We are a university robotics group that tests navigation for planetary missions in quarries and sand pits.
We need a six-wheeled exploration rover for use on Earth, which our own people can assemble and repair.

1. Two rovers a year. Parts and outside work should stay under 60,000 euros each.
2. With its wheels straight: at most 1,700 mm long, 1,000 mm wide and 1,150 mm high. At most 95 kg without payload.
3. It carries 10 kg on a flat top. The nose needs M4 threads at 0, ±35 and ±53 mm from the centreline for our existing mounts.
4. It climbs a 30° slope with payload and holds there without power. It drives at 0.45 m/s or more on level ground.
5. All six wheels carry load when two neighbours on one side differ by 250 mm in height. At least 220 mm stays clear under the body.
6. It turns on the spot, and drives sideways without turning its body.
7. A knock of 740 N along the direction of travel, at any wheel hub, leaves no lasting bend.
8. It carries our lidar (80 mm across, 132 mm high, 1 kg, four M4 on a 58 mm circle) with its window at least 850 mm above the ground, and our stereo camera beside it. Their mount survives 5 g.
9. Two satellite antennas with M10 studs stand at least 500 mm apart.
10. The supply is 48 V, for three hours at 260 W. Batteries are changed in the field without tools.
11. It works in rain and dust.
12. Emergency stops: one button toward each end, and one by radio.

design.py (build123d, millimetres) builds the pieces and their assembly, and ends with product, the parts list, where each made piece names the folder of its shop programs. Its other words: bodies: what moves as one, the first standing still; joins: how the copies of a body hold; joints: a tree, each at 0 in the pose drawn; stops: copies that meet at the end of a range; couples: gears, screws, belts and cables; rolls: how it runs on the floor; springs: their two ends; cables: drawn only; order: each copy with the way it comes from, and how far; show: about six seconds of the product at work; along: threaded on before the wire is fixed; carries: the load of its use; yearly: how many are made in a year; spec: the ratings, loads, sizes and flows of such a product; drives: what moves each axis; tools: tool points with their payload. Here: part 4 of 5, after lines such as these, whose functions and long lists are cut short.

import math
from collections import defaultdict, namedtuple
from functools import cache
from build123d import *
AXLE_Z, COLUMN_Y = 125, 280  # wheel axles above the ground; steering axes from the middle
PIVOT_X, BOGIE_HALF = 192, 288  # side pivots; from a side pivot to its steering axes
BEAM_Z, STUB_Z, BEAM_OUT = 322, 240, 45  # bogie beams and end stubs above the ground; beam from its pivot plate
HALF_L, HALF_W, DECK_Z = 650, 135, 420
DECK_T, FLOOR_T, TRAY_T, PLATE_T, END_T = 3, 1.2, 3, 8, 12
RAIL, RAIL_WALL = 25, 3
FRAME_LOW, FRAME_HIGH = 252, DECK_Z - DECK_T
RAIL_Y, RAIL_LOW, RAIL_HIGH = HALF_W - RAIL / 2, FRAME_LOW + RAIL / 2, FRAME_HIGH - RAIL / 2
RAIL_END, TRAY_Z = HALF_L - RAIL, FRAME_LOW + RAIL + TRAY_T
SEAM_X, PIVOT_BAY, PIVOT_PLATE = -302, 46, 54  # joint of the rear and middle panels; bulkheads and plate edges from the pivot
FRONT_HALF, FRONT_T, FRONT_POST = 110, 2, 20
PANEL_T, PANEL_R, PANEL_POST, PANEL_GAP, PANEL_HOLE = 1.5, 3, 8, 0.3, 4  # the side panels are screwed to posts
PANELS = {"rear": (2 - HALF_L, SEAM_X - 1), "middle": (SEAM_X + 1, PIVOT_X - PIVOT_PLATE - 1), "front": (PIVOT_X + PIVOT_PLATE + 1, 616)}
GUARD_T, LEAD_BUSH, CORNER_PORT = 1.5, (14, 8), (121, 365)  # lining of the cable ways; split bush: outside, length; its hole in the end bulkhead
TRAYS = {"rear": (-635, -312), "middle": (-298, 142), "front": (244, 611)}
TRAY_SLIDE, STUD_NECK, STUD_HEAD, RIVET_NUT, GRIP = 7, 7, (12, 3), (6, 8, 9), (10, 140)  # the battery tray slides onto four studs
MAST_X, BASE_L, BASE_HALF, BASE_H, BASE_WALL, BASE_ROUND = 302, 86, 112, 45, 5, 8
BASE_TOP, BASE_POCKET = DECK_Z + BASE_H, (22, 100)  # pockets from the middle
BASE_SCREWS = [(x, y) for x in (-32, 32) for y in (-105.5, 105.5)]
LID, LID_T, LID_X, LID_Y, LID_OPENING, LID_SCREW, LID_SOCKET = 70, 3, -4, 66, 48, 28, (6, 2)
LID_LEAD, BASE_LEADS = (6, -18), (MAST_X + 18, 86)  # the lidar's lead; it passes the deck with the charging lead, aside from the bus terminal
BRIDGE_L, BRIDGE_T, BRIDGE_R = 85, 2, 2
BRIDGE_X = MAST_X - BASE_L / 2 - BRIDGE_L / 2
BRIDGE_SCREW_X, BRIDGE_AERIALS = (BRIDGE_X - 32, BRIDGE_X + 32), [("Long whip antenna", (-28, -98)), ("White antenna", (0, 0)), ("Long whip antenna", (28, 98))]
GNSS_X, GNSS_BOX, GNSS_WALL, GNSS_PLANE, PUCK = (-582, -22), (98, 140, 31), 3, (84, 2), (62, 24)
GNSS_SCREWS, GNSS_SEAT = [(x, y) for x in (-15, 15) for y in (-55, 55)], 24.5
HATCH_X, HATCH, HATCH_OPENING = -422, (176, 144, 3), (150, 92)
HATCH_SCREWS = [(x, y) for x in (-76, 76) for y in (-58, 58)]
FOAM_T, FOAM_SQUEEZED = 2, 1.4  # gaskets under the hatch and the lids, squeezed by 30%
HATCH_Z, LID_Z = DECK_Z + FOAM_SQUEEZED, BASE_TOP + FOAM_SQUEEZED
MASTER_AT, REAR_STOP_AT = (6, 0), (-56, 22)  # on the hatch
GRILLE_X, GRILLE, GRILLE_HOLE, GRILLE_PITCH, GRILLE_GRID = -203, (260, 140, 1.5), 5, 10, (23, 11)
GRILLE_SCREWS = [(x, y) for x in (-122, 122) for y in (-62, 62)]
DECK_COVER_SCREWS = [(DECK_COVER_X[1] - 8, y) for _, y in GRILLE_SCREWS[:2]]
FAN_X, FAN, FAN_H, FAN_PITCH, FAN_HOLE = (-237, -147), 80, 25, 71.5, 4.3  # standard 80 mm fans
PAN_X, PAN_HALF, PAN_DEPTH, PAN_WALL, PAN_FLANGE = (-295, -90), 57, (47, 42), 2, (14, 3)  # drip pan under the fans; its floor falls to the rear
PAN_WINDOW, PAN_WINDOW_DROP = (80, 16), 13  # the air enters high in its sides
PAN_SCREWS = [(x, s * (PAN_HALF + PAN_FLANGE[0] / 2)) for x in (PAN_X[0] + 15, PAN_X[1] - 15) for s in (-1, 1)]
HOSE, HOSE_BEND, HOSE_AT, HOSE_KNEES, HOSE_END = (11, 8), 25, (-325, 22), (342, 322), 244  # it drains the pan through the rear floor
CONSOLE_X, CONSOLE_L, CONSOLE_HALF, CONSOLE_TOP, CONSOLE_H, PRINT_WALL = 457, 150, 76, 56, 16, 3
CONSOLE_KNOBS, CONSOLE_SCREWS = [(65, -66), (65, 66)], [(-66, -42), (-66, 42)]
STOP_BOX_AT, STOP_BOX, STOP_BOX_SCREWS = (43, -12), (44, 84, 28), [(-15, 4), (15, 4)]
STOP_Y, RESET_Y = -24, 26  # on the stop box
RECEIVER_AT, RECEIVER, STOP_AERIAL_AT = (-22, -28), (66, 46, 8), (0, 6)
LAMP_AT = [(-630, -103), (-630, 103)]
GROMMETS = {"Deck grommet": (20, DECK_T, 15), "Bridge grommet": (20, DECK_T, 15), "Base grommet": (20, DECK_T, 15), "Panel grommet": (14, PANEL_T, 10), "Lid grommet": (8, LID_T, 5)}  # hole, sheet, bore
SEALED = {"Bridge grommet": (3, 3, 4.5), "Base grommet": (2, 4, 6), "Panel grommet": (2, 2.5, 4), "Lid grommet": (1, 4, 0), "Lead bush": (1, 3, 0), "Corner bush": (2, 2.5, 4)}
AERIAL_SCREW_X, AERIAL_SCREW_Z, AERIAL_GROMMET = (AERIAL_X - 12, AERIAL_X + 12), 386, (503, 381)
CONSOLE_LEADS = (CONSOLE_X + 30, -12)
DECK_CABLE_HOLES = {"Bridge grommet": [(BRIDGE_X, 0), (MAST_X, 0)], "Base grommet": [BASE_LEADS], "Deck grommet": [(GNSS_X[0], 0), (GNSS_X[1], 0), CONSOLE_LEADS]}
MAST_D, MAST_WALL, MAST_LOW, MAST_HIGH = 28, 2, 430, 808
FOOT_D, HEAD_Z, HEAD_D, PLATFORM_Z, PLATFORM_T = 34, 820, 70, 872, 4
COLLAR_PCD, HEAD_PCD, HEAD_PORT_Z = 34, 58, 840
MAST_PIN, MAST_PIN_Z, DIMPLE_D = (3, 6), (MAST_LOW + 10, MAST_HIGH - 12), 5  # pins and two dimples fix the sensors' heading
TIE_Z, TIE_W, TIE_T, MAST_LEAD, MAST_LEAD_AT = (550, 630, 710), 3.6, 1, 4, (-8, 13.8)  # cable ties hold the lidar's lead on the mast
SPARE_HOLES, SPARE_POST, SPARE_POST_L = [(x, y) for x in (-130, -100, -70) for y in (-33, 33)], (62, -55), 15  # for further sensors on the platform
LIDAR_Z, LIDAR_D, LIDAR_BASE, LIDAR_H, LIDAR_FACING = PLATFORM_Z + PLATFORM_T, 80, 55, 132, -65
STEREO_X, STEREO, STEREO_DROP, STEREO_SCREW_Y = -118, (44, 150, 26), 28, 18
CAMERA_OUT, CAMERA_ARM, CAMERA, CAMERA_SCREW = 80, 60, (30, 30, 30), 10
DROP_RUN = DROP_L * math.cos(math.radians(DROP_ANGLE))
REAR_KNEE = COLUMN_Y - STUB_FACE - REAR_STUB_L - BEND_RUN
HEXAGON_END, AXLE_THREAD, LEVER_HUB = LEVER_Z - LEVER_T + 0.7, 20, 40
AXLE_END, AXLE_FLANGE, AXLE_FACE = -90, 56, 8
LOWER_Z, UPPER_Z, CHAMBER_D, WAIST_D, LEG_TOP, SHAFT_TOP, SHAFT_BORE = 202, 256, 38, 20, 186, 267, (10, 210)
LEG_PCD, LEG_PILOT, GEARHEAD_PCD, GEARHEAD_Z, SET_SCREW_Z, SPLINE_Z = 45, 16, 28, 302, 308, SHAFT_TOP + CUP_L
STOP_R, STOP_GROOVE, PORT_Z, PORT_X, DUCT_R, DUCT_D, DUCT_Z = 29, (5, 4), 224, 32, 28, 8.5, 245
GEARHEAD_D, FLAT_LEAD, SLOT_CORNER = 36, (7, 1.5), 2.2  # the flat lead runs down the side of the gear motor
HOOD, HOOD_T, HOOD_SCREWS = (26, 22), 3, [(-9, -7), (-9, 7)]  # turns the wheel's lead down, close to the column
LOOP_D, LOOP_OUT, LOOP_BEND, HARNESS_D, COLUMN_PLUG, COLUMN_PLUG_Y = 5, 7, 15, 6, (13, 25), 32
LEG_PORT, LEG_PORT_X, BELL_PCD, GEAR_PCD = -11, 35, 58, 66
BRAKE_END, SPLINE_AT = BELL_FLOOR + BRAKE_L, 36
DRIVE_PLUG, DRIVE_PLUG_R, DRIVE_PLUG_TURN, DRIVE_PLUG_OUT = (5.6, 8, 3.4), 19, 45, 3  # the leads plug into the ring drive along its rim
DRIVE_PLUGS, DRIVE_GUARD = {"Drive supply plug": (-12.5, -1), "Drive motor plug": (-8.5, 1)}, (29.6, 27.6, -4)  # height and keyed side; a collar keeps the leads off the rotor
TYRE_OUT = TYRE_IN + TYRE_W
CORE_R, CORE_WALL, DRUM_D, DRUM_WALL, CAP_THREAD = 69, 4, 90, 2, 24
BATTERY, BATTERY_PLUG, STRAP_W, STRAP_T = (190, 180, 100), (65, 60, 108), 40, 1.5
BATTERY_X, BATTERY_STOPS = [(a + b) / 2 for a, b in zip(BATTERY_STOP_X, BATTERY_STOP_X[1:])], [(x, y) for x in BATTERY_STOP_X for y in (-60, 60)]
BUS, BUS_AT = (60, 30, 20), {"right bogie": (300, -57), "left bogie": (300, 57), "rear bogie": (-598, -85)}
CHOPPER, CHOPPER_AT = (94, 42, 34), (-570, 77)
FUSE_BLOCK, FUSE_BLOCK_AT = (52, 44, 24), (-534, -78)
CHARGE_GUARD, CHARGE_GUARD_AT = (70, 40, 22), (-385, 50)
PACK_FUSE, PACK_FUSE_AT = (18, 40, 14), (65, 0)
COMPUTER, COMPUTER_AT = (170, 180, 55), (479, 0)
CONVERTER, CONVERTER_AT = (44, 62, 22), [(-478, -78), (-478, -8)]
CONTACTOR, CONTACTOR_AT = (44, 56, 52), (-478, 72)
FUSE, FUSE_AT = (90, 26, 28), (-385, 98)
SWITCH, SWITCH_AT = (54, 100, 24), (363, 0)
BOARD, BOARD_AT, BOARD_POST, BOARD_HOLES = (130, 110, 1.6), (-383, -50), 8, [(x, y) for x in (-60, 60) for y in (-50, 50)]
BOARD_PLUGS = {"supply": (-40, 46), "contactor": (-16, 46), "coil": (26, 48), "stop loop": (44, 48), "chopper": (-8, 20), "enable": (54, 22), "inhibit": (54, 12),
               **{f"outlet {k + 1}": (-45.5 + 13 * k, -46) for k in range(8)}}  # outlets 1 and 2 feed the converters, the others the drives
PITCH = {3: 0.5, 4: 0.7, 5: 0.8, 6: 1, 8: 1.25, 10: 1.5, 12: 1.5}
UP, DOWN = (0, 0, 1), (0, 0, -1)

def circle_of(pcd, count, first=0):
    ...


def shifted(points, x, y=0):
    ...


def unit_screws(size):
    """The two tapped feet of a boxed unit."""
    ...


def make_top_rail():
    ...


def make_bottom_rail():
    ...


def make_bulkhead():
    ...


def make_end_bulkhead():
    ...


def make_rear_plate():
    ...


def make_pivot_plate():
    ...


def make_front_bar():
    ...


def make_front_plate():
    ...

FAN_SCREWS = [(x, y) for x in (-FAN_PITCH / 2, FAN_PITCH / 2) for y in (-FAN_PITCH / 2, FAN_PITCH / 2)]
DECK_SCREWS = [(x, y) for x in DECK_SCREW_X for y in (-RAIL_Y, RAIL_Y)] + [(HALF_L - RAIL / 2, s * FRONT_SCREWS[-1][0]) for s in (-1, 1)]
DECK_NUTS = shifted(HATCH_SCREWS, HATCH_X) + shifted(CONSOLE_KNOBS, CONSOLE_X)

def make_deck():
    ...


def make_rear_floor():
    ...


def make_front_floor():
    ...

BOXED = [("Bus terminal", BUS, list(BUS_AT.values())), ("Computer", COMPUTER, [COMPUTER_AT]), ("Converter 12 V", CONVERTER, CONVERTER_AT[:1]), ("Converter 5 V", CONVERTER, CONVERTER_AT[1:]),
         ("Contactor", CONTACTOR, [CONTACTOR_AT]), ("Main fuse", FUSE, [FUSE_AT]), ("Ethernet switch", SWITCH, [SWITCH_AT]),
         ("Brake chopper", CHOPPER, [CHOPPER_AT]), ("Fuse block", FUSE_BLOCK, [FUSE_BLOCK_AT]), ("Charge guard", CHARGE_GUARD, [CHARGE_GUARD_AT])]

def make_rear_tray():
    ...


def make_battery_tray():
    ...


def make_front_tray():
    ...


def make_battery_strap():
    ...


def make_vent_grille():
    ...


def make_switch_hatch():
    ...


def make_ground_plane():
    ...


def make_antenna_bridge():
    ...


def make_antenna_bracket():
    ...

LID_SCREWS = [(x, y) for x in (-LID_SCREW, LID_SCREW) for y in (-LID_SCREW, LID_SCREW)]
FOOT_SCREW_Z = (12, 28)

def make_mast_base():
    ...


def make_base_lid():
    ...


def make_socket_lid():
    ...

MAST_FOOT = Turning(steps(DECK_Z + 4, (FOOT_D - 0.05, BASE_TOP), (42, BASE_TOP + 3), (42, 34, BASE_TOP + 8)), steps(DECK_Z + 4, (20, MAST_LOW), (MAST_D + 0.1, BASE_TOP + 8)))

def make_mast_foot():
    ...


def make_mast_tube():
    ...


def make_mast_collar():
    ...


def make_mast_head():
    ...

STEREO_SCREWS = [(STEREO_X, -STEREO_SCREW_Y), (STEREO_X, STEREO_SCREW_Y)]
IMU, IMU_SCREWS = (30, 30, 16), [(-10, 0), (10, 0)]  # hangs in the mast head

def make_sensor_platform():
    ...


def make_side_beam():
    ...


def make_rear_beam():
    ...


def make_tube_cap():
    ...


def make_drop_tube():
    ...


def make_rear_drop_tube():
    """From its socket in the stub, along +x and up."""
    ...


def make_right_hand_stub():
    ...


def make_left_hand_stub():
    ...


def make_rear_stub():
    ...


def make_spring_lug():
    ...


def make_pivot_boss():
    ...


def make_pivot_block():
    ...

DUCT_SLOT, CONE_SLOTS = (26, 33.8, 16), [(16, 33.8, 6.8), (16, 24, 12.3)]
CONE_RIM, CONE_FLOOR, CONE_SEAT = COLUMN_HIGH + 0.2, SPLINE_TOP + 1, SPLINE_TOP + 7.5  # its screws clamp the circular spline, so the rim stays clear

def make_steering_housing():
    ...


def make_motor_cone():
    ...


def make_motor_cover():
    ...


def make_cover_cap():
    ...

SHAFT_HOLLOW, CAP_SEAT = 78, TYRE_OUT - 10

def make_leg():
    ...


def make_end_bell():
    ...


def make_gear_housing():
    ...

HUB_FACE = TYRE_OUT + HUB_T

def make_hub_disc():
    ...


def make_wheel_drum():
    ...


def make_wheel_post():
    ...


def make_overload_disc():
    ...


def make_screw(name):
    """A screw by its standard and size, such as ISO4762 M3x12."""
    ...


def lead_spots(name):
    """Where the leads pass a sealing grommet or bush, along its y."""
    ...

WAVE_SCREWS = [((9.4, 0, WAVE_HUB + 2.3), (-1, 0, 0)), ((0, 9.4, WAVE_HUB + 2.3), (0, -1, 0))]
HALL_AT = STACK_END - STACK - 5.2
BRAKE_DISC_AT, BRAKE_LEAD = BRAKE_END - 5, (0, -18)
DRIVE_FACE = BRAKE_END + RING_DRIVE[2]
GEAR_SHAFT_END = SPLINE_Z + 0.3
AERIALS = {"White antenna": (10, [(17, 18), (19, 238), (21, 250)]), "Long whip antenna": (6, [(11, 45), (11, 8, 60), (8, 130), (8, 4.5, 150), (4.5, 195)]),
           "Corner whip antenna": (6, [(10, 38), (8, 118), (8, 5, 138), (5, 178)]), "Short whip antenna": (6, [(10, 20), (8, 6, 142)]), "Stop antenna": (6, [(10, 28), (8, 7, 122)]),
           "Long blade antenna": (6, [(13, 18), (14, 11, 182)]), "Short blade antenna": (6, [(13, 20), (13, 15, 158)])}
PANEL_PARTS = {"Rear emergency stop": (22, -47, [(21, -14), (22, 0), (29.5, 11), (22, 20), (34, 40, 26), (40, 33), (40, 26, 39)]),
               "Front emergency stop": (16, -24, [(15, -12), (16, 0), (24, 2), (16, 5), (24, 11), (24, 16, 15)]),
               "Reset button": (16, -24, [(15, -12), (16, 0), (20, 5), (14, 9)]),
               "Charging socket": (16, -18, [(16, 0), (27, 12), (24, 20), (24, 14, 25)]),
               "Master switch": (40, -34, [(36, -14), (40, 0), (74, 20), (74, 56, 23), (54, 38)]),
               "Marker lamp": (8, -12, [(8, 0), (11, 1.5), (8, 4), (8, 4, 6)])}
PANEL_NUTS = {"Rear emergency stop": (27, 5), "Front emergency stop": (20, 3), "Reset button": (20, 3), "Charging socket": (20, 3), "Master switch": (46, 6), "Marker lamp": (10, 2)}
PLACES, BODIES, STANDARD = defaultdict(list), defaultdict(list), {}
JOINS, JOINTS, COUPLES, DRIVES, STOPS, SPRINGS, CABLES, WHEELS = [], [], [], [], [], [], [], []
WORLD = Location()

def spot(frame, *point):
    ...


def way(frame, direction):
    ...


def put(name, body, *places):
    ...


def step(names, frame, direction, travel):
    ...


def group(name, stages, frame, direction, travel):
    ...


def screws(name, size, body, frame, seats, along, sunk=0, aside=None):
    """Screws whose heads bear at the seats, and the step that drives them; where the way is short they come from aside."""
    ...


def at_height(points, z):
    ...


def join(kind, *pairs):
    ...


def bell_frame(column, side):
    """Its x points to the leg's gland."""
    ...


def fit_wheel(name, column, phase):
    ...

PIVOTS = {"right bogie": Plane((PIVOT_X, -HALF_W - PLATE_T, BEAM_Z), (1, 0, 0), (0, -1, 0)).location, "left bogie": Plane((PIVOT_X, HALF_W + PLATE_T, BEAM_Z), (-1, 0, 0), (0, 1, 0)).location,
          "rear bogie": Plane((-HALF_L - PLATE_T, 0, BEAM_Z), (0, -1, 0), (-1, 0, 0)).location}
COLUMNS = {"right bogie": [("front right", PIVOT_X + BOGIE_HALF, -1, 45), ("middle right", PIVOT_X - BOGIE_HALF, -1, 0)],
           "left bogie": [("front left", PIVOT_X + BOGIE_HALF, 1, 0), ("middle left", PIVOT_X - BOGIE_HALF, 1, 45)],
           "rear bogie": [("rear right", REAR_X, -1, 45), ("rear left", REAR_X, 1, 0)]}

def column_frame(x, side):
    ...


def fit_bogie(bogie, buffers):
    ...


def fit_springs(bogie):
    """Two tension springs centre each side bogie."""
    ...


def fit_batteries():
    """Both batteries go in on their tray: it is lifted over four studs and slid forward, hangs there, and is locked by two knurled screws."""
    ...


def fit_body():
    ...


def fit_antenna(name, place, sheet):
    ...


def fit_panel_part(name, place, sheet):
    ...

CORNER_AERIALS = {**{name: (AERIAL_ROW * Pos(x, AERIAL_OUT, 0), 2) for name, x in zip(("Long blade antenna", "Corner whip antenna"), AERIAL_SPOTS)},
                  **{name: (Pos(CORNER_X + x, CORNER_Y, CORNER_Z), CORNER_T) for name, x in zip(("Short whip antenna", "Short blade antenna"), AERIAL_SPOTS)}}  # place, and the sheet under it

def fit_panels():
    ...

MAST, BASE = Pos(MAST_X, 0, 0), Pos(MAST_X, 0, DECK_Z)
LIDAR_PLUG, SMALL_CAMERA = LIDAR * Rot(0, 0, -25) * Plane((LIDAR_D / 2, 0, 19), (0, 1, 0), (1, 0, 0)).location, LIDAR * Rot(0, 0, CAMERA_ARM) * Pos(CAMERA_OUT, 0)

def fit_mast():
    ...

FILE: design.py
def fit_deck():
    deck, under, fan_screws = Pos(0, 0, DECK_Z), Pos(0, 0, FRAME_HIGH), [p for x in FAN_X for p in shifted(FAN_SCREWS, x)]
    plate, nuts = put("Deck", "frame", under), put("Deck nut", "frame", *[under * Pos(*p) * Rot(180, 0, 0) for p in DECK_NUTS])
    grommets = [copy for name, spots in DECK_CABLE_HOLES.items() for copy in put(name, "frame", *[deck * Pos(*p) for p in spots])]
    pan, hose = put("Drip pan", "frame", under), put("Drain hose", "frame", Pos(0, HOSE_AT[1], 0))
    lock_nuts = lambda frame, spots, z: step(put("Lock nut M3", "frame", *[frame * Pos(*p, z) * Rot(180, 0, 0) for p in spots]), WORLD, DOWN, 10)
    join("press", (hose, pan))
    join("press", *[([nut], plate) for nut in nuts])  # clinched
    stages = [{"put": plate}, step(nuts, WORLD, DOWN, 5), step(grommets, WORLD, UP, 8),
              step(put("Fan", "frame", *[under * Pos(x, 0) for x in FAN_X]), WORLD, DOWN, 10),
              screws("Fan screw", "ISO10642 M4x35", "frame", deck, at_height(fan_screws, 0), DOWN), step(put("Fan nut", "frame", *[under * Pos(*p, -FAN_H) * Rot(180, 0, 0) for p in fan_screws]), WORLD, DOWN, 10),
              step(pan, WORLD, DOWN, 40), screws("Pan screw", "ISO10642 M3x12", "frame", deck, at_height(PAN_SCREWS, 0), DOWN), lock_nuts(under, PAN_SCREWS, -PAN_FLANGE[1]),
              step(put("Vent grille", "frame", deck * Pos(GRILLE_X, 0)) + put("Deck cover", "frame", deck), WORLD, UP, 10),
              screws("Grille screw, thread lock", "ISO7380 M3x6", "frame", deck, at_height(shifted(GRILLE_SCREWS, GRILLE_X) + DECK_COVER_SCREWS, GRILLE[2]), DOWN)]
    for k, (x, lift) in enumerate(zip(GNSS_X, (0, GRILLE[2]))):
        box = deck * Pos(x, 0, lift)
        top = box * Pos(0, 0, GNSS_BOX[2])
        parts = [{"put": put("Antenna box", "frame", box)}, step(put("Ground plane", "frame", top), WORLD, UP, 5), step(put("Satellite antenna", "frame", top * Pos(0, 0, GNSS_PLANE[1])), WORLD, UP, 20),
                 step(put("Antenna nut M10", "frame", top * Pos(0, 0, -GNSS_WALL) * Rot(180, 0, 0)), WORLD, DOWN, 30)]
        stages += [*group(f"antenna box {k + 1}", parts, WORLD, UP, 10), screws("Antenna box screw", "ISO4762 M3x35", "frame", box, at_height(GNSS_SCREWS, GNSS_SEAT), DOWN, 7),
                   lock_nuts(under, shifted(GNSS_SCREWS, x), 0)]
    for p in LAMP_AT:
        stages += fit_panel_part("Marker lamp", deck * Pos(*p), DECK_T)
    console = deck * Pos(CONSOLE_X, 0)
    top = console * Pos(0, 0, CONSOLE_H)
    box = top * Pos(*STOP_BOX_AT)
    buttons = [{"put": put("Stop box", "frame", box)}, *[s for name, y in (("Front emergency stop", STOP_Y), ("Reset button", RESET_Y)) for s in fit_panel_part(name, box * Pos(0, y, STOP_BOX[2]), PRINT_WALL)]]
    parts = [{"put": put("Stop console", "frame", console)}, *group("stop box", buttons, WORLD, UP, 10), screws("Box screw", "TAPPING 2.9x9.5", "frame", box, at_height(STOP_BOX_SCREWS, -PRINT_WALL), UP),
             step(put("Stop receiver", "frame", top * Pos(*RECEIVER_AT)), WORLD, UP, 10),
             screws("Receiver screw, nylon patch", "ISO7380 M3x8", "frame", top * Pos(*RECEIVER_AT), at_height(unit_screws(RECEIVER), -PRINT_WALL), UP), *fit_antenna("Stop antenna", top * Pos(*STOP_AERIAL_AT), PRINT_WALL)]
    stages += [*group("stop console", parts, WORLD, UP, 10), screws("Box screw", "TAPPING 2.9x9.5", "frame", console, at_height(CONSOLE_SCREWS, -DECK_T), UP),
               step(put("Knurled screw", "frame", *[console * Pos(*p, 4) for p in CONSOLE_KNOBS]), WORLD, UP, 15),
               step(put("Mast base", "frame", BASE), WORLD, UP, 10), screws("Base screw, thread lock", "ISO4762 M5x12", "frame", BASE, at_height(BASE_SCREWS, -DECK_T), UP)]
    lids = [MAST * Pos(LID_X, s * LID_Y, LID_Z) for s in (-1, 1)]
    stages += [step(put("Lid gasket", "frame", *[lid_frame * Pos(0, 0, -FOAM_T) for lid_frame in lids]), WORLD, UP, 10), step(put("Base lid", "frame", lids[0]), WORLD, UP, 10),
               *group("socket lid", [{"put": put("Socket lid", "frame", lids[1])}, step(put("Lid grommet", "frame", lids[1] * Pos(*LID_LEAD, LID_T)), WORLD, UP, 8),
                                     *fit_panel_part("Charging socket", lids[1] * Pos(*LID_SOCKET, LID_T), LID_T)], WORLD, UP, 25),
               *[screws("Lid screw, thread lock", "ISO7380 M3x10", "frame", lid_frame, at_height(LID_SCREWS, LID_T), DOWN) for lid_frame in lids]]
    bridge, hatch = deck * Pos(BRIDGE_X, 0), Pos(HATCH_X, 0, HATCH_Z)
    cover, foam = put("Switch hatch", "frame", hatch), put("Hatch gasket", "frame", hatch * Pos(0, 0, -FOAM_T))
    join("glue", (foam, cover))
    aerials = [s for name, at in BRIDGE_AERIALS for s in fit_antenna(name, bridge * Pos(*at, BASE_H), BRIDGE_T)]
    switches = [s for name, at in (("Master switch", MASTER_AT), ("Rear emergency stop", REAR_STOP_AT)) for s in fit_panel_part(name, hatch * Pos(*at, HATCH[2]), HATCH[2])]
    return [*group("deck", stages, WORLD, UP, 40), screws("Sunk screw, thread lock", "ISO10642 M3x10", "frame", deck, at_height(DECK_SCREWS, 0), DOWN), {"put": hose, "in_place": "threaded"},
            *group("antenna bridge", [{"put": put("Antenna bridge", "frame", bridge)}, *aerials], WORLD, UP, 60),
            screws("Bridge screw, thread lock", "ISO7380 M3x10", "frame", deck, [(x, y, BRIDGE_T) for x in BRIDGE_SCREW_X for y in (-RAIL_Y, RAIL_Y)], DOWN),
            *group("switch hatch", [{"put": cover}, step(foam, WORLD, DOWN, 5), *switches], WORLD, UP, 50),
            step(put("Wing screw", "frame", *[hatch * Pos(*p, HATCH[2]) * Rot(0, 0, 50) for p in HATCH_SCREWS]), WORLD, UP, 12),
            *group("mast", fit_mast(), WORLD, UP, 60),
            screws("Mast set screw, thread lock", "ISO4027 M6x25", "frame", BASE, [(MAST_FOOT.outside[0][0] - DIMPLE_D / 2 + 6 / 8 + 25, 0, z) for z in FOOT_SCREW_Z], (-1, 0, 0), 5)]


BOGIE_STOPS, ORDER = fit_body()
ORDER += fit_panels()
for bogie_name in PIVOTS:
    ORDER += fit_bogie(bogie_name, BOGIE_STOPS[bogie_name])
ORDER += fit_springs("right bogie") + fit_springs("left bogie") + fit_deck()
for column_name, column_x, column_side, wheel_angle in sum(COLUMNS.values(), []):
    ORDER += fit_wheel(column_name, column_frame(column_x, column_side), wheel_angle)
ORDER += fit_batteries()

# ---------------------------------------------------------------- Cables
def cable(d, finish, *corners, bend=5):
    """A cable along straight runs between corners (body, point), each rounded to so many diameters where there is room."""
    points = [Vector(p) for _, p in corners]
    runs = [b - a for a, b in zip(points, points[1:])]
    halves = [0, *(math.tan(math.radians(a.get_angle(b)) / 2) for a, b in zip(runs, runs[1:])), 0]
    fits = [run.length / (a + b + 1e-6) for run, a, b in zip(runs, halves, halves[1:])]
    through = [(corners[0][0], points[0], runs[0])]
    for k in range(1, len(runs)):
        lead = halves[k] * min(bend * d, fits[k - 1], fits[k])
        through += [(corners[k][0], points[k] + run.normalized() * (s * lead), run) for s, run in ((-1, runs[k - 1]), (1, runs[k]))]
    through.append((corners[-1][0], points[-1], runs[-1]))
    through = [b for a, b in zip([None] + through, through) if a is None or (b[1] - a[1]).length > 0.5]
    CABLES.append({"d": d, "finish": finish, "through": [[body, spot(WORLD, *p), way(WORLD, run.normalized())] for body, p, run in through]})


def along(body, frame, *points):
    return [(body, (frame * Pos(*p)).position) for p in points]


def fixed(*points):
    return along("frame", WORLD, *points)


def terminal(size, at, x=0, y=0):
    return (at[0] + x, at[1] + y, TRAY_Z + size[2])


def bus_terminal(bogie, x, row=1):
    """Row 1 lies toward the middle of the body, row -1 toward its side."""
    return terminal(BUS, BUS_AT[bogie], x, row * math.copysign(BUS[1] / 2 - 6, -BUS_AT[bogie][1]))


def board_plug(name, x=0):
    return (BOARD_AT[0] + BOARD_PLUGS[name][0] + x, BOARD_AT[1] + BOARD_PLUGS[name][1], TRAY_Z + BOARD_POST + BOARD[2] + 6)


def computer_port(k):
    return terminal(COMPUTER, COMPUTER_AT, 12 * (abs(k) - 6), math.copysign(COMPUTER[1] / 2 - 20, k))


def link(d, finish, start, end, height):
    """A short lead between two terminals, by way of that height."""
    cable(d, finish, *fixed(start, (*start[:2], height), (*end[:2], height), end))


LANES = {side: [(side * (101 + 5.5 * (k % 3)), 375 - 4.5 * (k // 3)) for k in range(15)] for side in (-1, 1)}


def trunk(d, finish, side, start, end, bend=5):
    """A lead in the loom along one side, through the bulkheads; start and end are the corners from each terminal."""
    y, z = LANES[side].pop(0)
    ahead = math.copysign(1, end[-1][0] - start[-1][0])

    def branch(corners, s):
        x, across, _ = corners[-1]
        height = 386 if TRAYS["middle"][0] < x < TRAYS["middle"][1] else z
        sideways = [(x, across, height)] + [(x, y, height)] * (abs(y - across) > 8 * d)
        return [*corners, *sideways, *([(x + s * 9 * d, y, z)] if sideways[-1][1:] != (y, z) else [])]

    cable(d, finish, *fixed(*branch(start, ahead), *branch(end, -ahead)[::-1]), bend=bend)


def coil(r, z, first=0):
    """Corners of a loop round the wheel drive's collar, clockwise in eighths of a turn from the gland to the back of a plug."""
    corners = [circle_of(2 * r / math.cos(math.radians(22.5)), 1, -22.5 - 45 * k)[0] for k in range(first, (360 - DRIVE_PLUG_TURN) // 45)]
    return at_height([*corners, circle_of(2 * r, 1, DRIVE_PLUG_TURN)[0]], z)


def wire_column(bogie, name, x, side, k):
    """One harness runs from the bus terminal through pivot, beam and drop tube to the plug in the stub.
    From there a flat lead goes up to the steering motor, and a yellow loop down to the wheel's drive."""
    pivot, column, leg, gland = PIVOTS[bogie], column_frame(x, side), name + " steering", -side
    beam_frame = pivot * Pos(0, 0, BEAM_OUT) * Rot(-90, 0, 0)
    end, rear = 1 if (beam_frame.inverse() * column).position.X > 0 else -1, bogie == "rear bogie"
    knee, lane, start = REAR_KNEE if rear else BOGIE_HALF, end * (HARNESS_D / 2 + 0.2), Vector(bus_terminal(bogie, 20 - 12 * k))
    bore = (pivot * Pos(lane, 0, AXLE_END - 22 - 8 * k)).position
    over = [(start.X, start.Y, 366 + 7 * k), (bore.X, start.Y / 2, 366 + 7 * k), (bore.X, bore.Y, 352)] if rear else [(start.X, start.Y, BEAM_Z + 7 * k), (start.X - 36, bore.Y, BEAM_Z + 7 * k)]
    tubes = along(bogie, beam_frame, (lane, -6, 0), (end * (knee - DROP_RUN - 1), 0, 1.5))
    if rear:
        tubes += along(bogie, beam_frame, (end * knee, 0, STUB_Z - BEAM_Z))
    else:
        tubes += along(bogie, beam_frame, *[(end * (knee + 5), y, STUB_Z - BEAM_Z - 8) for y in (4, -22)])
    cable(HARNESS_D, "grey plastic", *fixed(start, *over, bore), *tubes, *along(bogie, column, (0, COLUMN_PLUG_Y + COLUMN_PLUG[1], STUB_Z)))
    past, over_spline, beside = DUCT_SLOT[1] - 1.6, CONE_RIM + CONE_SLOTS[0][2] - 1, (GEARHEAD_D + FLAT_LEAD[1]) / 2
    cable(FLAT_LEAD[1], "grey plastic", *along(bogie, column, (-gland * 3, COLUMN_PLUG_Y, STUB_Z + 2), (-gland * 4, 17, STUB_Z + 3), (-gland * 16, 3, DUCT_Z), (-gland * 10, -11, DUCT_Z), (0, -17, DUCT_Z), (0, -DUCT_R, DUCT_Z),
                                      (0, -DUCT_R, SPLINE_Z - 12), (0, -past, SPLINE_Z - 3), (0, -past, over_spline), (0, -beside, over_spline), (0, -beside, GEARHEAD_Z + 0.5)))
    level, out = PORT_Z - HOOD[0] / 2 + LOOP_BEND, gland * (PORT_X + LOOP_OUT)
    cable(LOOP_D, "yellow rubber", *along(bogie, column, (gland * 2.5, COLUMN_PLUG_Y, STUB_Z - 2), (gland * 5, 17, STUB_Z - 6), (gland * 15, 0, level), (out, 0, level), (out, 0, LEG_TOP + 2)),
          *along(leg, column, (gland * 52, 46, AXLE_Z + 38), (gland * 74, 46, AXLE_Z), (gland * 74, -LEG_PORT, AXLE_Z), (gland * 27, -LEG_PORT, AXLE_Z)))
    # Supply and motor leads are 90 to 115 long, so they are plugged with the end bell 60 off the leg, and lie in a coil once it is on.
    back, (supply_z, motor_z) = bell_frame(column, gland), (z for z, _ in DRIVE_PLUGS.values())
    for y, d, colour in ((-1.7, 1.5, "red"), (0, 1.5, "black"), (1.8, 1.8, "purple")):
        cable(d, colour + " plastic", *along(leg, back, (27, y, LEG_PORT), (DRIVE_PLUG_R - y, y, supply_z), *coil(DRIVE_PLUG_R - y, supply_z)), bend=15)
    for (first, out), colour in zip([(first, out) for first in (0, 1) for out in (-0.8, 0.8)], ("brown", "black", "blue", "grey")):  # phases and Hall sensors
        root, z = circle_of(2 * (DRIVE_PLUG_R + out + 1.4), 1, -45 * first)[0], motor_z + 1.6 * first - 0.8
        cable(1.5, colour + " plastic", *along(leg, back, (*root, HALL_AT), (*root, z), *coil(DRIVE_PLUG_R + out, z, first)), bend=15)
    cable(1.2, "orange plastic", *along(leg, back, (8, -17, DRIVE_FACE), (8, -17, DRIVE_FACE + 4), (*BRAKE_LEAD, DRIVE_FACE + 4), (*BRAKE_LEAD, BRAKE_END)))


for number, (bogie_name, (column_name, column_x, column_side, _)) in enumerate((bogie, column) for bogie in COLUMNS for column in COLUMNS[bogie]):
    wire_column(bogie_name, column_name, column_x, column_side, number % 2)
    outlet, inlet = board_plug(f"outlet {8 - number}"), bus_terminal(bogie_name, 20 - 12 * (number % 2), -1)
    if bogie_name == "rear bogie":
        link(4, "red plastic", outlet, inlet, 345 + 5 * column_side)
    else:
        trunk(4, "red plastic", column_side, [outlet], [inlet])

# Angle sensors of the bogies, and the bus lead from the computer round the three terminals to the board's enable output
for bogie_name in PIVOTS:
    lead_end = bus_terminal(bogie_name, -22)
    cable(2, "grey plastic", *along("frame", PIVOTS[bogie_name], (0, 20, AXLE_END), (0, 20, AXLE_END - 12)), *fixed((*lead_end[:2], BEAM_Z + 20), lead_end))
link(4, "purple plastic", computer_port(-1), bus_terminal("right bogie", -4, -1), 352)
link(4, "purple plastic", bus_terminal("right bogie", -12), bus_terminal("left bogie", -12), 362)
trunk(4, "purple plastic", 1, [bus_terminal("left bogie", -4, -1)], [bus_terminal("rear bogie", -12)])
link(2, "yellow plastic", board_plug("enable"), bus_terminal("rear bogie", -12, -1), 335)

# Batteries, main fuse, master switch, contactor, brake chopper and converters. The battery leads lie in a bow, so the tray comes down before they are unplugged.
FUSE_IN, FUSE_OUT = terminal(FUSE, FUSE_AT, 35), terminal(FUSE, FUSE_AT, -35)
MASTER_FOOT, REAR_STOP_FOOT = (Vector(HATCH_X + at[0], at[1], HATCH_Z + HATCH[2] + PANEL_PARTS[name][1]) for name, at in (("Master switch", MASTER_AT), ("Rear emergency stop", REAR_STOP_AT)))
for number, battery_x in enumerate(BATTERY_X):
    pack = Vector(battery_x + PACK_FUSE_AT[0], PACK_FUSE_AT[1], FRAME_LOW + BATTERY[2])
    cable(4, "red plastic", *fixed(pack - (0, PACK_FUSE[1] / 2 + 13, 0), pack + (0, -PACK_FUSE[1] / 2 - 13, 12), pack + (0, -PACK_FUSE[1] / 2, 12)))
    cable(4, "red plastic", *fixed(pack + (0, PACK_FUSE[1] / 2, 8), pack + (0, BATTERY_PLUG[1] - 10, 8)))
    for colour, pole, lead_end in (("red", 1, FUSE_IN), ("black", -1, board_plug("supply", -4))):
        lead = Vector(battery_x + BATTERY_PLUG[0] - 11, BATTERY_PLUG[1] + 5 * pole, FRAME_LOW + BATTERY_PLUG[2])
        level, bow = lead.Z + 1 + 4.5 * number, -BATTERY_PLUG[1] + 5 * pole
        cable(4, colour + " plastic", *fixed(lead, lead - (24, 0, 0), (lead.X - 30, bow, level), (SEAM_X + 50, bow, level), (SEAM_X + 30, lead.Y, level), (SEAM_X - 22, lead.Y, level), (*lead_end[:2], level), lead_end))
# All leads of the hatch hang in loops, the two main ones over 300 long: it lifts 150 and is laid aside with everything connected.
MAIN_LOOP_Z, MAIN_INLET = 365, board_plug("supply", 4)
cable(5, "red plastic", *fixed(FUSE_OUT, (*FUSE_OUT[:2], 345), *at_height([(-522, 88), (-522, 42), (MASTER_FOOT.X, 42), (MASTER_FOOT.X, 9)], MAIN_LOOP_Z), MASTER_FOOT + (0, 9, 0)))
cable(5, "red plastic", *fixed(MASTER_FOOT - (0, 9, 0), (MASTER_FOOT.X, -9, 374), (-358, -14, 374), (-358, -84, 360),
                               *at_height([(-450, -84), (-450, -36), MAIN_INLET[:2]], 342), MAIN_INLET))
for pole in (-1, 1):
    link(5, "red plastic", board_plug("contactor", 4 * pole), terminal(CONTACTOR, CONTACTOR_AT, 0, 10 * pole - 8), 356 + 3 * pole)
link(5, "red plastic", board_plug("chopper"), terminal(CHOPPER, CHOPPER_AT, 30, -10), 340)
link(3, "blue plastic", board_plug("coil"), terminal(CONTACTOR, CONTACTOR_AT, 10, 20), 346)
for number, converter_at in enumerate(CONVERTER_AT):
    link(3, "red plastic", board_plug(f"outlet {number + 1}"), terminal(CONVERTER, converter_at, 0, -25), 322 + 5 * number)


def rail_12(k):
    return terminal(FUSE_BLOCK, FUSE_BLOCK_AT, 5 * k - 15, 14)


# Loads on 12 V, each behind a fuse of its own, and on 5 V
link(4, "orange plastic", terminal(CONVERTER, CONVERTER_AT[0], 0, 10), terminal(FUSE_BLOCK, FUSE_BLOCK_AT, 10, -8), 320)
trunk(4, "orange plastic", -1, [rail_12(6)], [computer_port(-2)])
trunk(4, "orange plastic", 1, [terminal(CONVERTER, CONVERTER_AT[1], 0, 25)], [terminal(SWITCH, SWITCH_AT, -10, 40)])
link(4, "blue plastic", terminal(SWITCH, SWITCH_AT, 10, 10), computer_port(1), 352)
for number, fan_x in enumerate(FAN_X):
    drip_loop = [(3 - FAN / 2, FAN_H), (3 - FAN / 2, FAN_H + 8), (-FAN / 2 - 10, FAN_H + 8), (-FAN / 2 - 10, PAN_WINDOW_DROP), (-PAN_HALF - 20, PAN_WINDOW_DROP)]
    trunk(2, "orange plastic", -1, [rail_12(number + 2)], [(fan_x + 24, y, FRAME_HIGH - drop) for y, drop in drip_loop])
for number, lamp_at in enumerate(LAMP_AT):
    link(2, "orange plastic", rail_12(number), (*lamp_at, DECK_Z + PANEL_PARTS["Marker lamp"][1]), 372)

# Stop loop: board, rear stop, front stop, radio receiver, and both sides of the reset button back to the board.
# The second channel goes through their second contacts, in the other loom.
BOX_AT, BUTTON_FOOT = (CONSOLE_X + STOP_BOX_AT[0], STOP_BOX_AT[1]), DECK_Z + CONSOLE_H + STOP_BOX[2] + PANEL_PARTS["Reset button"][1]
FRONT_STOP_FOOT, RESET_FOOT = (Vector(BOX_AT[0], BOX_AT[1] + y, BUTTON_FOOT) for y in (STOP_Y, RESET_Y))
RECEIVER_FOOT, CONSOLE_HOLE = Vector(CONSOLE_X + RECEIVER_AT[0], RECEIVER_AT[1], DECK_Z + CONSOLE_H), Vector(*CONSOLE_LEADS, DECK_Z)
UNDER_CONSOLE = DECK_Z + 6


def from_console(foot, x, y):
    hole = CONSOLE_HOLE + (x, y, 0)
    return [tuple(foot), (foot.X, foot.Y, UNDER_CONSOLE), (hole.X, hole.Y, UNDER_CONSOLE), (hole.X, hole.Y, FRAME_HIGH - 10)]


def from_rear_stop(y, reach, across):
    """The service loop from one of its four terminals: to the rear, across, and forward again."""
    foot = REAR_STOP_FOOT + (0, y, 0)
    return [tuple(foot), *at_height([(foot.X, foot.Y), (foot.X - reach, foot.Y), (foot.X - reach, across), (foot.X + 15, across)], foot.Z - 6.4)]


for channel, side in enumerate((-1, 1)):
    feed = board_plug("stop loop", 2.5 * channel)
    cable(2, "yellow plastic", *fixed(*from_rear_stop(4 * channel - 2, 42 + 4 * channel, -44 - 4 * channel), (-440, -44 - 4 * channel, 350), (feed[0], -44 - 4 * channel, 350), (*feed[:2], 350), feed))
    trunk(2, "yellow plastic", side, from_rear_stop(6 * side, 38, 20 + 58 * side)[:-1], from_console(FRONT_STOP_FOOT + (3, 3 * side, 0), 3.5, 1.5 * side))
    link(2, "yellow plastic", tuple(FRONT_STOP_FOOT + (-3, 3 * side, 0)), tuple(RECEIVER_FOOT + (3, 3 * channel - 3, 0)), UNDER_CONSOLE + 3)
link(2, "yellow plastic", tuple(RECEIVER_FOOT + (3, 3, 0)), tuple(RESET_FOOT - (3, 0, 0)), UNDER_CONSOLE + 3)
trunk(2, "yellow plastic", -1, from_console(RESET_FOOT - (3, -2, 0), -3, 3), [board_plug("stop loop", -2.5)])
trunk(2, "yellow plastic", -1, from_console(RESET_FOOT + (3, 0, 0), 0, 4), [board_plug("stop loop", -5)])
trunk(2, "yellow plastic", 1, from_console(RECEIVER_FOOT - (2, 0, 0), -3.5, 0), [board_plug("stop loop", 5)])
trunk(2, "orange plastic", -1, [rail_12(4)], from_console(RECEIVER_FOOT - (2, 3, 0), -2, -3))
link(1.5, "black plastic", (CONSOLE_X + STOP_AERIAL_AT[0], STOP_AERIAL_AT[1], DECK_Z + CONSOLE_H - 10), tuple(RECEIVER_FOOT - (2, -3, 0)), DECK_Z + 1)

# Charging socket, lidar, cameras and inertial unit
SOCKET_AT, LEAD_AT = ((MAST_X + LID_X + x, LID_Y + y) for x, y in (LID_SOCKET, LID_LEAD))
LIDAR_HOLE, CHARGE_HOLE = shifted(lead_spots("Base grommet"), *BASE_LEADS)
trunk(4, "red plastic", 1, [(*SOCKET_AT, LID_Z + LID_T + PANEL_PARTS["Charging socket"][1]), (*SOCKET_AT, DECK_Z + 23), (*CHARGE_HOLE, DECK_Z + 12)], [terminal(CHARGE_GUARD, CHARGE_GUARD_AT, 24, 8)], bend=3.2)
link(3, "red plastic", terminal(CHARGE_GUARD, CHARGE_GUARD_AT, -24, 8), terminal(FUSE, FUSE_AT, -28), 322)
link(3, "black plastic", terminal(CHARGE_GUARD, CHARGE_GUARD_AT, -24, -8), board_plug("supply", -4), 318)
link(2, "yellow plastic", terminal(CHARGE_GUARD, CHARGE_GUARD_AT, 24, -8), board_plug("inhibit"), 318)
LIDAR_LEAD = [*[tuple(p) for _, p in along("frame", LIDAR_PLUG, (26, 0, 8), (41, 0, 8))], (MAST_X + 66, 8, LIDAR_Z - 6), (MAST_X + 42, 12, HEAD_Z), (MAST_X + 5, 19, MAST_HIGH - 30), *at_height(shifted([MAST_LEAD_AT], MAST_X), MAST_HIGH - 80), *at_height(shifted([MAST_LEAD_AT], MAST_X), BASE_TOP + 70),
              (*LEAD_AT, BASE_TOP + 30), (*LEAD_AT, BASE_TOP - 10), (*LIDAR_HOLE, DECK_Z + 14)]
LIDAR_PORT, DRIP_LOOP = terminal(SWITCH, SWITCH_AT, 10, 30), [(*LIDAR_HOLE, TRAY_Z + 10), *[(LIDAR_HOLE[0] + 40, LIDAR_HOLE[1], z) for z in (TRAY_Z + 10, 340)]]
cable(MAST_LEAD, "black rubber", *fixed(*LIDAR_LEAD, *DRIP_LOOP, (*LIDAR_PORT[:2], 340), LIDAR_PORT))
trunk(2, "orange plastic", -1, [rail_12(5)], [(LIDAR_HOLE[0], LIDAR_HOLE[1] - 3, DECK_Z - 12)])  # the lidar's lead forks here into supply and data
MAST_HOLES = lead_spots("Bridge grommet")
MAST_LEADS = [[(STEREO_X + STEREO[0] / 2, 0, PLATFORM_Z - STEREO_DROP - 12), (-55, 0, PLATFORM_Z - STEREO_DROP - 12), (-42, 0, HEAD_PORT_Z), (-20, 0, HEAD_PORT_Z), (*MAST_HOLES[0], HEAD_PORT_Z)],
              [*[(*circle_of(2 * r, 1, CAMERA_ARM)[0], LIDAR_Z + 14) for r in (CAMERA_OUT - 23, 46)], (56, 0, LIDAR_Z + 8), (56, 0, HEAD_PORT_Z), (20, 0, HEAD_PORT_Z), (*MAST_HOLES[2], HEAD_PORT_Z)],
              [(*MAST_HOLES[1], PLATFORM_Z - IMU[2])]]
for number, corners in enumerate(MAST_LEADS):
    down, lead_end = (MAST_X + corners[-1][0], corners[-1][1], 385), computer_port(-3 - number)
    cable(3, "black rubber", *fixed(*[(MAST_X + x, y, z) for x, y, z in corners], down, (*lead_end[:2], 385), lead_end))

# Antennas
for number, gnss_x in enumerate(GNSS_X):
    trunk(3, "black plastic", 1, [(gnss_x, 0, DECK_Z + GNSS_BOX[2] + GNSS_PLANE[1] - 14 + number * GRILLE[2])], [computer_port(2 + number)])
for number, (_, (antenna_x, antenna_y)) in enumerate(BRIDGE_AERIALS):
    foot, hole = (BRIDGE_X + antenna_x, antenna_y, BASE_TOP - 10), (BRIDGE_X, lead_spots("Bridge grommet")[number][1], DECK_Z + 17)
    trunk(3, "black plastic", -1, [foot, (*foot[:2], hole[2]), hole] if antenna_y else [foot], [computer_port(-6 - number)])
for number, (antenna_place, _) in enumerate(CORNER_AERIALS.values()):
    foot, lead_end, aside = antenna_place.position - (0, 0, 10), computer_port(7 + number), lead_spots("Panel grommet" if number < 2 else "Corner bush")[number % 2][1]
    if number < 2:
        hole = Vector(AERIAL_GROMMET[0], foot.Y, AERIAL_GROMMET[1] - aside)
        way_in = [(foot.X, foot.Y, hole.Z), hole, (hole.X, 118, hole.Z)]
    else:
        hole = Vector(RAIL_END + 16, CORNER_PORT[0], CORNER_PORT[1] - aside)
        way_in = [(foot.X, foot.Y, hole.Z), hole + (8 * (number % 2), 0, 0), hole - (44, 0, 0)]
    cable(2.5, "black plastic", *fixed(foot, *way_in, (lead_end[0], 95, 354), (*lead_end[:2], 354), lead_end), bend=4)

# ---------------------------------------------------------------- Pieces
ALUMINIUM, SHEET, STAINLESS = "aluminium 6061-T6", "aluminium 5052-H32", "stainless steel 303"
BRIGHT, BLACK = "aluminium", "black anodised"
MADE = {
    (ALUMINIUM, BRIGHT): ["Top rail", "Bottom rail", "Bulkhead", "End bulkhead", "Front bar", "Mast base", "Mast collar", "Pivot block", "Side beam", "Rear beam", "Tube cap", "Drop tube", "Rear drop tube",
                          "Right hand stub", "Left hand stub", "Rear stub", "Spring lug", "Pivot boss", "Wheel drum", "Wheel post", "Deck", "Sensor platform", "Rear tray", "Battery tray", "Front tray",
                          "Tray grip", "Bearing spacer"],
    (ALUMINIUM, BLACK): ["Rear plate", "Pivot plate", "Mast foot", "Mast tube", "Mast head", "Steering housing", "Motor cone", "Motor cover", "Cover cap", "Leg", "End bell", "Gear housing", "Hub disc", "Overload disc",
                         "Corner bracket"],
    (ALUMINIUM, "dark grey paint"): ["Base lid", "Socket lid", "Switch hatch"],
    (SHEET, BRIGHT): ["Rear floor", "Front floor", "Front plate", "Battery strap", "Vent grille", "Deck cover", "Ground plane", "Antenna bridge"],
    (SHEET, BLACK): ["Antenna bracket", *[f"{hand} {bay} panel" for hand in ("Right", "Left") for bay in PANELS]],
    (STAINLESS, "stainless steel"): ["Rotor shaft", "Output shaft", "Rail sleeve", "Bogie stop", "Tray stud"], ("structural steel S355", "zinc steel"): ["Stop lever"],
    ("stainless steel 420", "stainless steel"): ["Pivot axle", "Steering shaft"],  # from bar bought quenched and tempered, yield 600 MPa
    ("stainless steel 304", "stainless steel"): ["Spring anchor"], ("stainless spring steel 301", "stainless steel"): ["Clamp ring", "Steering clamp ring"],
    ("stainless steel 304", "blackened steel"): ["Bogie spring"],
    ("PA12", "dark grey plastic"): ["Antenna box", "Stop console"], ("PA12", "black plastic"): ["Stop box", "Camera bracket", "Lead hood", "Drip pan"],
    ("acetal (POM)", "black plastic"): ["Hub cap", "Battery stop"], ("rubber EPDM", "#55493a plastic"): ["Tyre layer"], ("FR4", "green"): ["Power board"],
    ("foam", "black foam"): ["Battery pad", "Hatch gasket", "Lid gasket", "Filter mat", "Plug sleeve"], ("foam", "dark red foam"): [f"{bay.title()} gasket" for bay in PANELS]}
SAME_AS = {"Steering clamp ring": "Clamp ring"}  # one ring serves all twelve cups


def thread(male, d, pitch, start, end):
    return {"male": male, "d": d, "pitch": pitch, "from": list(start), "to": list(end)}


def feet(spots, m, z, depth):
    return [thread(False, m, PITCH[m], (*p, z), (*p, z + depth)) for p in spots]


def bought(name, material, finish, grams, threads=()):
    return {"bought": name, "material": material, "finish": finish, "grams": grams, **({"threads": list(threads)} if threads else {})}


def stud(d, pitch, start, end=0):
    return [thread(True, d, pitch, (0, 0, start), (0, 0, end))]


def nut_thread(d, pitch, height):
    return [thread(False, d, pitch, (0, 0, 0), (0, 0, height))]


PLANNED = {"Hub cap": stud(CAP_THREAD, 1.5, TYRE_OUT - 6, HUB_FACE - 7), "Output shaft": [thread(False, CAP_THREAD, 1.5, (0, 0, CAP_SEAT + 2.5), (0, 0, TYRE_OUT + 4))]}
GEAR, MOTOR = "strain wave gear set, cup type, size 17, 100 to 1, 24 N m rated, 54 N m peak", "frameless torque motor 50 x 8, bore 26, 0.25 N m, 48 V, Hall sensors"
STEER_GEAR = "strain wave gear set, high-torque cup type, size 17, 100 to 1, 31 N m rated, 70 N m peak, 143 N m momentary, keyed hub, cup for screws and dowels"
GEARMOTOR = "planetary servo gear motor 36 mm, brushless 48 V 70 W, 4.3 to 1, 1500 rpm, 0.38 N m, 0.9 N m peak, with spring-applied brake 0.3 N m, multi-turn absolute encoder and CAN drive"
BRAKE, SCANNER = "spring-applied brake 0.32 N m, 48 V 4 W, 42 x 14", "spinning lidar, 32 beams, 12 V 12 W, with motor and encoder"
UNITS = {"Bus terminal": ("plug-in terminal block, 12 poles 16 A", "green", 50), "Computer": ("fanless navigation computer 12 V 45 W with CAN, GNSS and radio cards", "grey", 1700),
         "Brake chopper": ("brake chopper with resistor, 56 V, 600 W for 5 s", "black", 220), "Fuse block": ("blade fuse block with cover, 8 ways: one fuse 7.5 A, six 2 A", "black", 70),
         "Charge guard": ("ideal diode module 60 V 15 A, with 10 A fuse", "black", 80),
         "Converter 12 V": ("DC converter 48 V to 12 V 10 A", "grey", 130), "Converter 5 V": ("DC converter 48 V to 5 V 5 A", "grey", 110), "Contactor": ("DC contactor 48 V 50 A, 48 V coil, with holding contact", "black", 200),
         "Main fuse": ("bolt-down fuse 58 V 30 A in its holder", "black", 60), "Ethernet switch": ("Ethernet switch, 5 ports, 5 V 3 W", "blue", 140)}
PANEL_GOODS = {"Rear emergency stop": ("emergency stop button 22 mm, 40 mm head, twist release, 2 NC", "#5a1c22 plastic", 56), "Front emergency stop": ("emergency stop button 16 mm, 24 mm head, twist release, 2 NC", "red plastic", 20),
               "Reset button": ("push button 16 mm, 1 NO, 48 V 2 A", "black plastic", 14), "Charging socket": ("panel socket 16 mm, 3 poles 10 A, one of them the drive inhibit, with cap", "black plastic", 25),
               "Master switch": ("battery master switch 48 V 100 A, key off", "black plastic", 190), "Marker lamp": ("pilot lamp 8 mm, LED 12 V 0.2 W", "red plastic", 3)}

# Screws are A2-70, but for those that carry the drives' torque or a bogie's load: class 12.9 inside the gear, 10.9 elsewhere.
# The screws of fans, drip pan and antenna boxes pass the deck in sealant.
# Posts, antenna nuts and hub caps go in with thread lock too; the plastic of the receiver and the hoods would crack under it, so their screws have a nylon patch.
HIGH_TENSILE = {**dict.fromkeys(("Flexspline", "Spline", "Cup"), "blackened steel"), **dict.fromkeys(("Gear", "Leg", "Gearhead", "Cone", "Stub", "Axle", "Stop"), "zinc steel")}
FINE = {8: 0.75, 16: 1, 22: 1.5, 40: 1.5}
BOUGHT = {
    "Circular spline": bought(GEAR, "cast iron", "grey steel", 75), "Flexspline": bought(GEAR, "alloy steel", "bright steel", 30),
    "Wave generator": bought(GEAR, "bearing steel", "bright steel", 45, [thread(False, 3, 0.5, at, Vector(at) + Vector(along) * 5.4) for at, along in WAVE_SCREWS]),
    "Motor stator": bought(MOTOR, "laminated silicon steel", "copper", 76), "Motor rotor": bought(MOTOR, "steel ring with neodymium magnets", "nickel", 33),
    "Steering circular spline": bought(STEER_GEAR, "cast iron", "grey steel", 75), "Steering flexspline": bought(STEER_GEAR, "alloy steel", "bright steel", 30),
    "Steering wave generator": bought(STEER_GEAR, "bearing steel", "bright steel", 45),
    "Steering gearmotor": bought(GEARMOTOR, "steel", "grey steel", 620, feet(circle_of(GEARHEAD_PCD, 4, 45), 3, GEARHEAD_Z, 7)),
    "Steering gearmotor shaft": bought(GEARMOTOR, "steel", "bright steel", 13, feet([(0, 0)], 3, GEAR_SHAFT_END, 7)),
    "Wheel brake": bought(BRAKE, "steel", "zinc steel", 100), "Wheel brake disc": bought(BRAKE, "steel", "dark grey steel", 10),
    "Wheel drive": bought("ring servo drive 43 mm on a heat spreader, 48 V 10 A, CAN, enable input, brake output, with encoder reader and two keyed sockets", "aluminium", "green paint", 22),
    "Drive supply plug": bought("keyed crimp plug, 5 poles 6 A, friction lock", "pa66", "white plastic", 0.4), "Drive motor plug": bought("keyed crimp plug, 3 poles 8 A and 5 for signals, friction lock", "pa66", "black plastic", 0.4),
    "Motor encoder ring": bought("magnetic encoder ring for a 12 mm shaft, 12800 steps", "stainless steel", "dark grey steel", 12),
    **{f"Pivot encoder {part}": bought(f"magnetic encoder {part} for a 18 mm shaft, absolute 14 bit, CAN", *looks)
       for part, looks in (("ring", ("stainless steel", "dark grey steel", 14)), ("reader", ("pbt", "black plastic", 4)))},
    **{f"{name} {ring} ring": bought(f"ball bearing {kind}", "bearing steel", "ground steel", round(grams * share))
       for name, kind, grams in (("Wheel bearing", "6906-2RS, 30 x 47 x 9", 46), ("Motor bearing", "6800-2Z C3, 10 x 19 x 5", 6), ("Lower steering bearing", "6906-2RS, 30 x 47 x 9", 46), ("Upper steering bearing", "6806-2RS, 30 x 42 x 7", 26))
       for ring, share in (("outer", 0.7), ("inner", 0.3))},
    "Wheel seal": bought("rotary shaft seal 35 x 52 x 7, type AS, nbr", "rubber", "black rubber", 17), "Steering seal": bought("rotary shaft seal 32 x 47 x 7, type AS, nbr", "rubber", "black rubber", 15),
    "Pivot bush": bought("flanged plain bush 25 x 28 x 16.5, dry-running polymer", "acetal", "grey plastic", 4),
    "Output lock nut": bought("shaft nut KM6, M30 x 1.5, DIN 981, set with thread lock", "steel", "zinc steel", 43, nut_thread(30, 1.5, 7)),
    "Pivot lock nut": bought("shaft nut KM4, M20 x 1, DIN 981, set with thread lock", "steel", "zinc steel", 19, nut_thread(AXLE_THREAD, 1, 6)), "Deck nut": {"bought": "CLINCH M4"},
    "Steering snap ring": {**bought("flat snap ring for a 30 mm shaft, 1.5 thick, groove 28.8", "spring steel", "blackened steel", 2), "flexible": True},
    "Rivet nut": bought("countersunk blind rivet nut M4, grip 1.5 to 3.5", "stainless steel", "stainless steel", 1.5, feet([(0, 0)], 4, RAIL_WALL, RIVET_NUT[2] - RAIL_WALL)),
    "Mast pin": {"bought": "ISO2338 3x6"}, "Fan nut": {"bought": "ISO10511 M4"}, "Lock nut M3": {"bought": "ISO10511 M3"},
    "Cup dowel": bought("hardened dowel pin 3 m6 x 10, steel, ISO 8734", "hardened steel, 60 HRC", "ground steel", 0.6), "Drain hose": bought("silicone hose 8 x 11, 145 long", "silicone", "black rubber", 7),
    **{name: bought("hardened dowel pin 4 m6 x 10, steel, ISO 8734", "hardened steel, 60 HRC", "ground steel", 1) for name in ("Stop pin", "Stub dowel")},
    "Wave generator washer": bought("large washer 3.2 x 12 x 1", "stainless steel", "stainless steel", 1), "Cable gland": {"bought": "GLAND M12", "finish": "black plastic"},
    "Column plug": bought("keyed in-line plug and socket, 6 poles 8.5 A, mated", "pa66", "black plastic", 4),
    **{name: bought(f"split sealing bush 8 long, for a 14 mm hole and {count} x {d} mm lead, EPDM", "rubber", "black rubber", 1.4) for name, (count, d, _) in SEALED.items() if name not in GROMMETS},
    "Edge guard": bought("self-adhesive edge guard strip 8 x 1.5, EPDM, 635 long", "rubber", "black rubber", 9),
    "Cable tie": {**bought("cable tie 3.6 x 140, UV-stabilised nylon, 180 N", "pa66", "black plastic", 0.7), "flexible": True},
    "Spare post": bought("hexagon standoff M3 x 15", "aluminium", "aluminium", 0.8, nut_thread(3, 0.5, SPARE_POST_L)),
    "Pack fuse": bought("blade fuse 58 V 20 A in a sealed holder with adhesive foot", "pa66", "black plastic", 20),
    "Deck grommet": bought("grommet for a 20 mm hole in 3 mm sheet, bore 15, EPDM", "rubber", "black rubber", 1.3),
    **{name: bought(f"split sealing grommet for a {hole} mm hole in {sheet} mm sheet, for {SEALED[name][0]} x {SEALED[name][1]} mm lead, EPDM", "rubber", "black rubber", round(hole * hole / 240, 1))
       for name, (hole, sheet, _) in GROMMETS.items() if name in SEALED},
    "Blanking plug": bought("blanking plug M12 x 1.5", "pa6", "black plastic", 1, stud(12, 1.5, -6)),
    **{name: bought("knurled thumb screw M3 x 6, with collar, head 12 x 7.5", "stainless steel", "stainless steel", 4, stud(3, 0.5, -6)) for name in ("Panel screw", "Strap screw")},
    "Panel post": bought("hexagon standoff M3 x 8, male and female", "stainless steel", "stainless steel", 1.5, stud(3, 0.5, -6) + feet([(0, 0)], 3, 3, PANEL_POST - 3)),
    "Knurled screw": bought("knurled thumb screw M4 x 12, with collar, head 16 x 9.5", "stainless steel", "stainless steel", 8, stud(4, 0.7, -12)), "Wing screw": bought("wing screw M4x10", "steel", "black plastic", 4, stud(4, 0.7, -10)),
    "Board spacer": bought("hexagon standoff M3 x 8", "brass", "nickel", 1, nut_thread(3, 0.5, BOARD_POST)),
    "Front spacer": bought("hexagon standoff M3 x 20, male and female", "stainless steel", "stainless steel", 4, stud(3, 0.5, -6) + feet([(0, 0)], 3, FRONT_POST - 8, 8)),
    "Antenna nut M6": {"bought": "ISO4035 M6"}, "Antenna nut M10": {"bought": "ISO4035 M10"}, "Bracket nut": {"bought": "ISO10511 M4"},
    "Lidar base": bought(SCANNER, "aluminium", "light grey paint", 520, feet(circle_of(HEAD_PCD, 4, 45), 4, 0, 12)), "Lidar head": bought(SCANNER, "aluminium", "light grey paint", 450),
    "Lidar window": bought(SCANNER, "glass", "#3c5a34 plastic", 20), "Lidar plug": bought(SCANNER, "pa6", "yellow plastic", 10),
    "Stereo camera": bought("stereo camera, USB 5 V 2 W", "aluminium", "black paint", 230, feet([(0, y) for _, y in STEREO_SCREWS], 4, 0, -10)),
    "Small camera": bought("industrial camera, USB 5 V 2 W", "aluminium", "black paint", 50, feet([(-CAMERA_SCREW, 0), (CAMERA_SCREW, 0)], 3, 0, 7)),
    "Inertial unit": bought("inertial measurement unit, USB 5 V 0.5 W", "aluminium", "orange paint", 25, feet(IMU_SCREWS, 3, 0, -7)),
    "Satellite antenna": bought("GNSS antenna, through-hole mount", "asa", "dark grey plastic", 135, stud(10, 1.5, -14)),
    **{name: bought(f"rod antenna {rows[-1][-1]} mm, stud M{m}", "asa", "white plastic" if m == 10 else "black plastic", 110 if m == 10 else 25, stud(m, 1.5 if m == 10 else 1, -10)) for name, (m, rows) in AERIALS.items()},
    "Battery": bought("lithium battery 48 V 11 Ah with protection board and thermistor", "abs", "blue plastic", 4500), "Fan": bought("fan 80 x 25, 12 V 2 W, potted, IP68", "pbt", "black plastic", 80),
    "Stop receiver": bought("radio emergency stop receiver 12 V 1 W, two safety relay outputs", "abs", "#2b4a8c plastic", 35, feet(unit_screws(RECEIVER), 3, 0, 7)),
    **{name: bought(UNITS[name][0], "aluminium", UNITS[name][1] + " paint", UNITS[name][2], feet(unit_screws(size), 3, 0, 7)) for name, size, _ in BOXED},
    **{name: bought(PANEL_GOODS[name][0], "pa6", *PANEL_GOODS[name][1:], stud(m, FINE[m], -12)) for name, (m, _, _) in PANEL_PARTS.items()},
    **{name + " nut": bought(f"panel nut M{m} x {FINE[m]}", "brass", "nickel", m * m / 100, nut_thread(m, FINE[m], PANEL_NUTS[name][1])) for name, (m, _, _) in PANEL_PARTS.items()},
    **{name: {"bought": size, "finish": HIGH_TENSILE.get(name.split(" screw")[0], "stainless steel")} for name, size in STANDARD.items()},
    "Mast set screw, thread lock": bought("cone point set screw M6 x 25, ISO 4027", "stainless steel", "stainless steel", 4, stud(6, 1, -22.5))}


def copies(name, shape):
    return [place * shape for place in PLACES[name]]


def screw_copies(name):
    return copies(name, make_screw(STANDARD[name]))


if __name__ == "__main__":
    assembly = Compound(children=[
        *copies("Top rail", make_top_rail()),  # Top rail
        *copies("Bottom rail", make_bottom_rail()),  # Bottom rail
        *copies("Bulkhead", make_bulkhead()),  # Bulkhead
        *copies("End bulkhead", make_end_bulkhead()),  # End bulkhead
        *copies("Front bar", make_front_bar()),  # Front bar
        *copies("Mast base", make_mast_base()),  # Mast base
        *copies("Mast collar", make_mast_collar()),  # Mast collar
        *copies("Pivot block", make_pivot_block()),  # Pivot block
        *copies("Side beam", make_side_beam()),  # Side beam
        *copies("Rear beam", make_rear_beam()),  # Rear beam
        *copies("Tube cap", make_tube_cap()),  # Tube cap
        *copies("Drop tube", make_drop_tube()),  # Drop tube
        *copies("Rear drop tube", make_rear_drop_tube()),  # Rear drop tube
        *copies("Right hand stub", make_right_hand_stub()),  # Right hand stub
        *copies("Left hand stub", make_left_hand_stub()),  # Left hand stub
        *copies("Rear stub", make_rear_stub()),  # Rear stub
        *copies("Spring lug", make_spring_lug()),  # Spring lug
        *copies("Pivot boss", make_pivot_boss()),  # Pivot boss
        *copies("Wheel drum", make_wheel_drum()),  # Wheel drum
        *copies("Wheel post", make_wheel_post()),  # Wheel post
        *copies("Deck", make_deck()),  # Deck
        *copies("Sensor platform", make_sensor_platform()),  # Sensor platform
        *copies("Rear tray", make_rear_tray()),  # Rear tray
        *copies("Battery tray", make_battery_tray()),  # Battery tray
        *copies("Front tray", make_front_tray()),  # Front tray
        *copies("Rear plate", make_rear_plate()),  # Rear plate
        *copies("Pivot plate", make_pivot_plate()),  # Pivot plate
        *copies("Mast foot", make_mast_foot()),  # Mast foot
        *copies("Mast tube", make_mast_tube()),  # Mast tube
        *copies("Mast head", make_mast_head()),  # Mast head
        *copies("Steering housing", make_steering_housing()),  # Steering housing
        *copies("Motor cone", make_motor_cone()),  # Motor cone
        *copies("Motor cover", make_motor_cover()),  # Motor cover
        *copies("Cover cap", make_cover_cap()),  # Cover cap
        *copies("Leg", make_leg()),  # Leg
        *copies("End bell", make_end_bell()),  # End bell
        *copies("Gear housing", make_gear_housing()),  # Gear housing
        *copies("Hub disc", make_hub_disc()),  # Hub disc
        *copies("Overload disc", make_overload_disc()),  # Overload disc
        *copies("Base lid", make_base_lid()),  # Base lid
        *copies("Socket lid", make_socket_lid()),  # Socket lid
        *copies("Switch hatch", make_switch_hatch()),  # Switch hatch
        *copies("Rear floor", make_rear_floor()),  # Rear floor
        *copies("Front floor", make_front_floor()),  # Front floor
        *copies("Front plate", make_front_plate()),  # Front plate
        *copies("Battery strap", make_battery_strap()),  # Battery strap
        *copies("Vent grille", make_vent_grille()),  # Vent grille
        *copies("Ground plane", make_ground_plane()),  # Ground plane
        *copies("Antenna bridge", make_antenna_bridge()),  # Antenna bridge
        *copies("Antenna bracket", make_antenna_bracket()),  # Antenna bracket
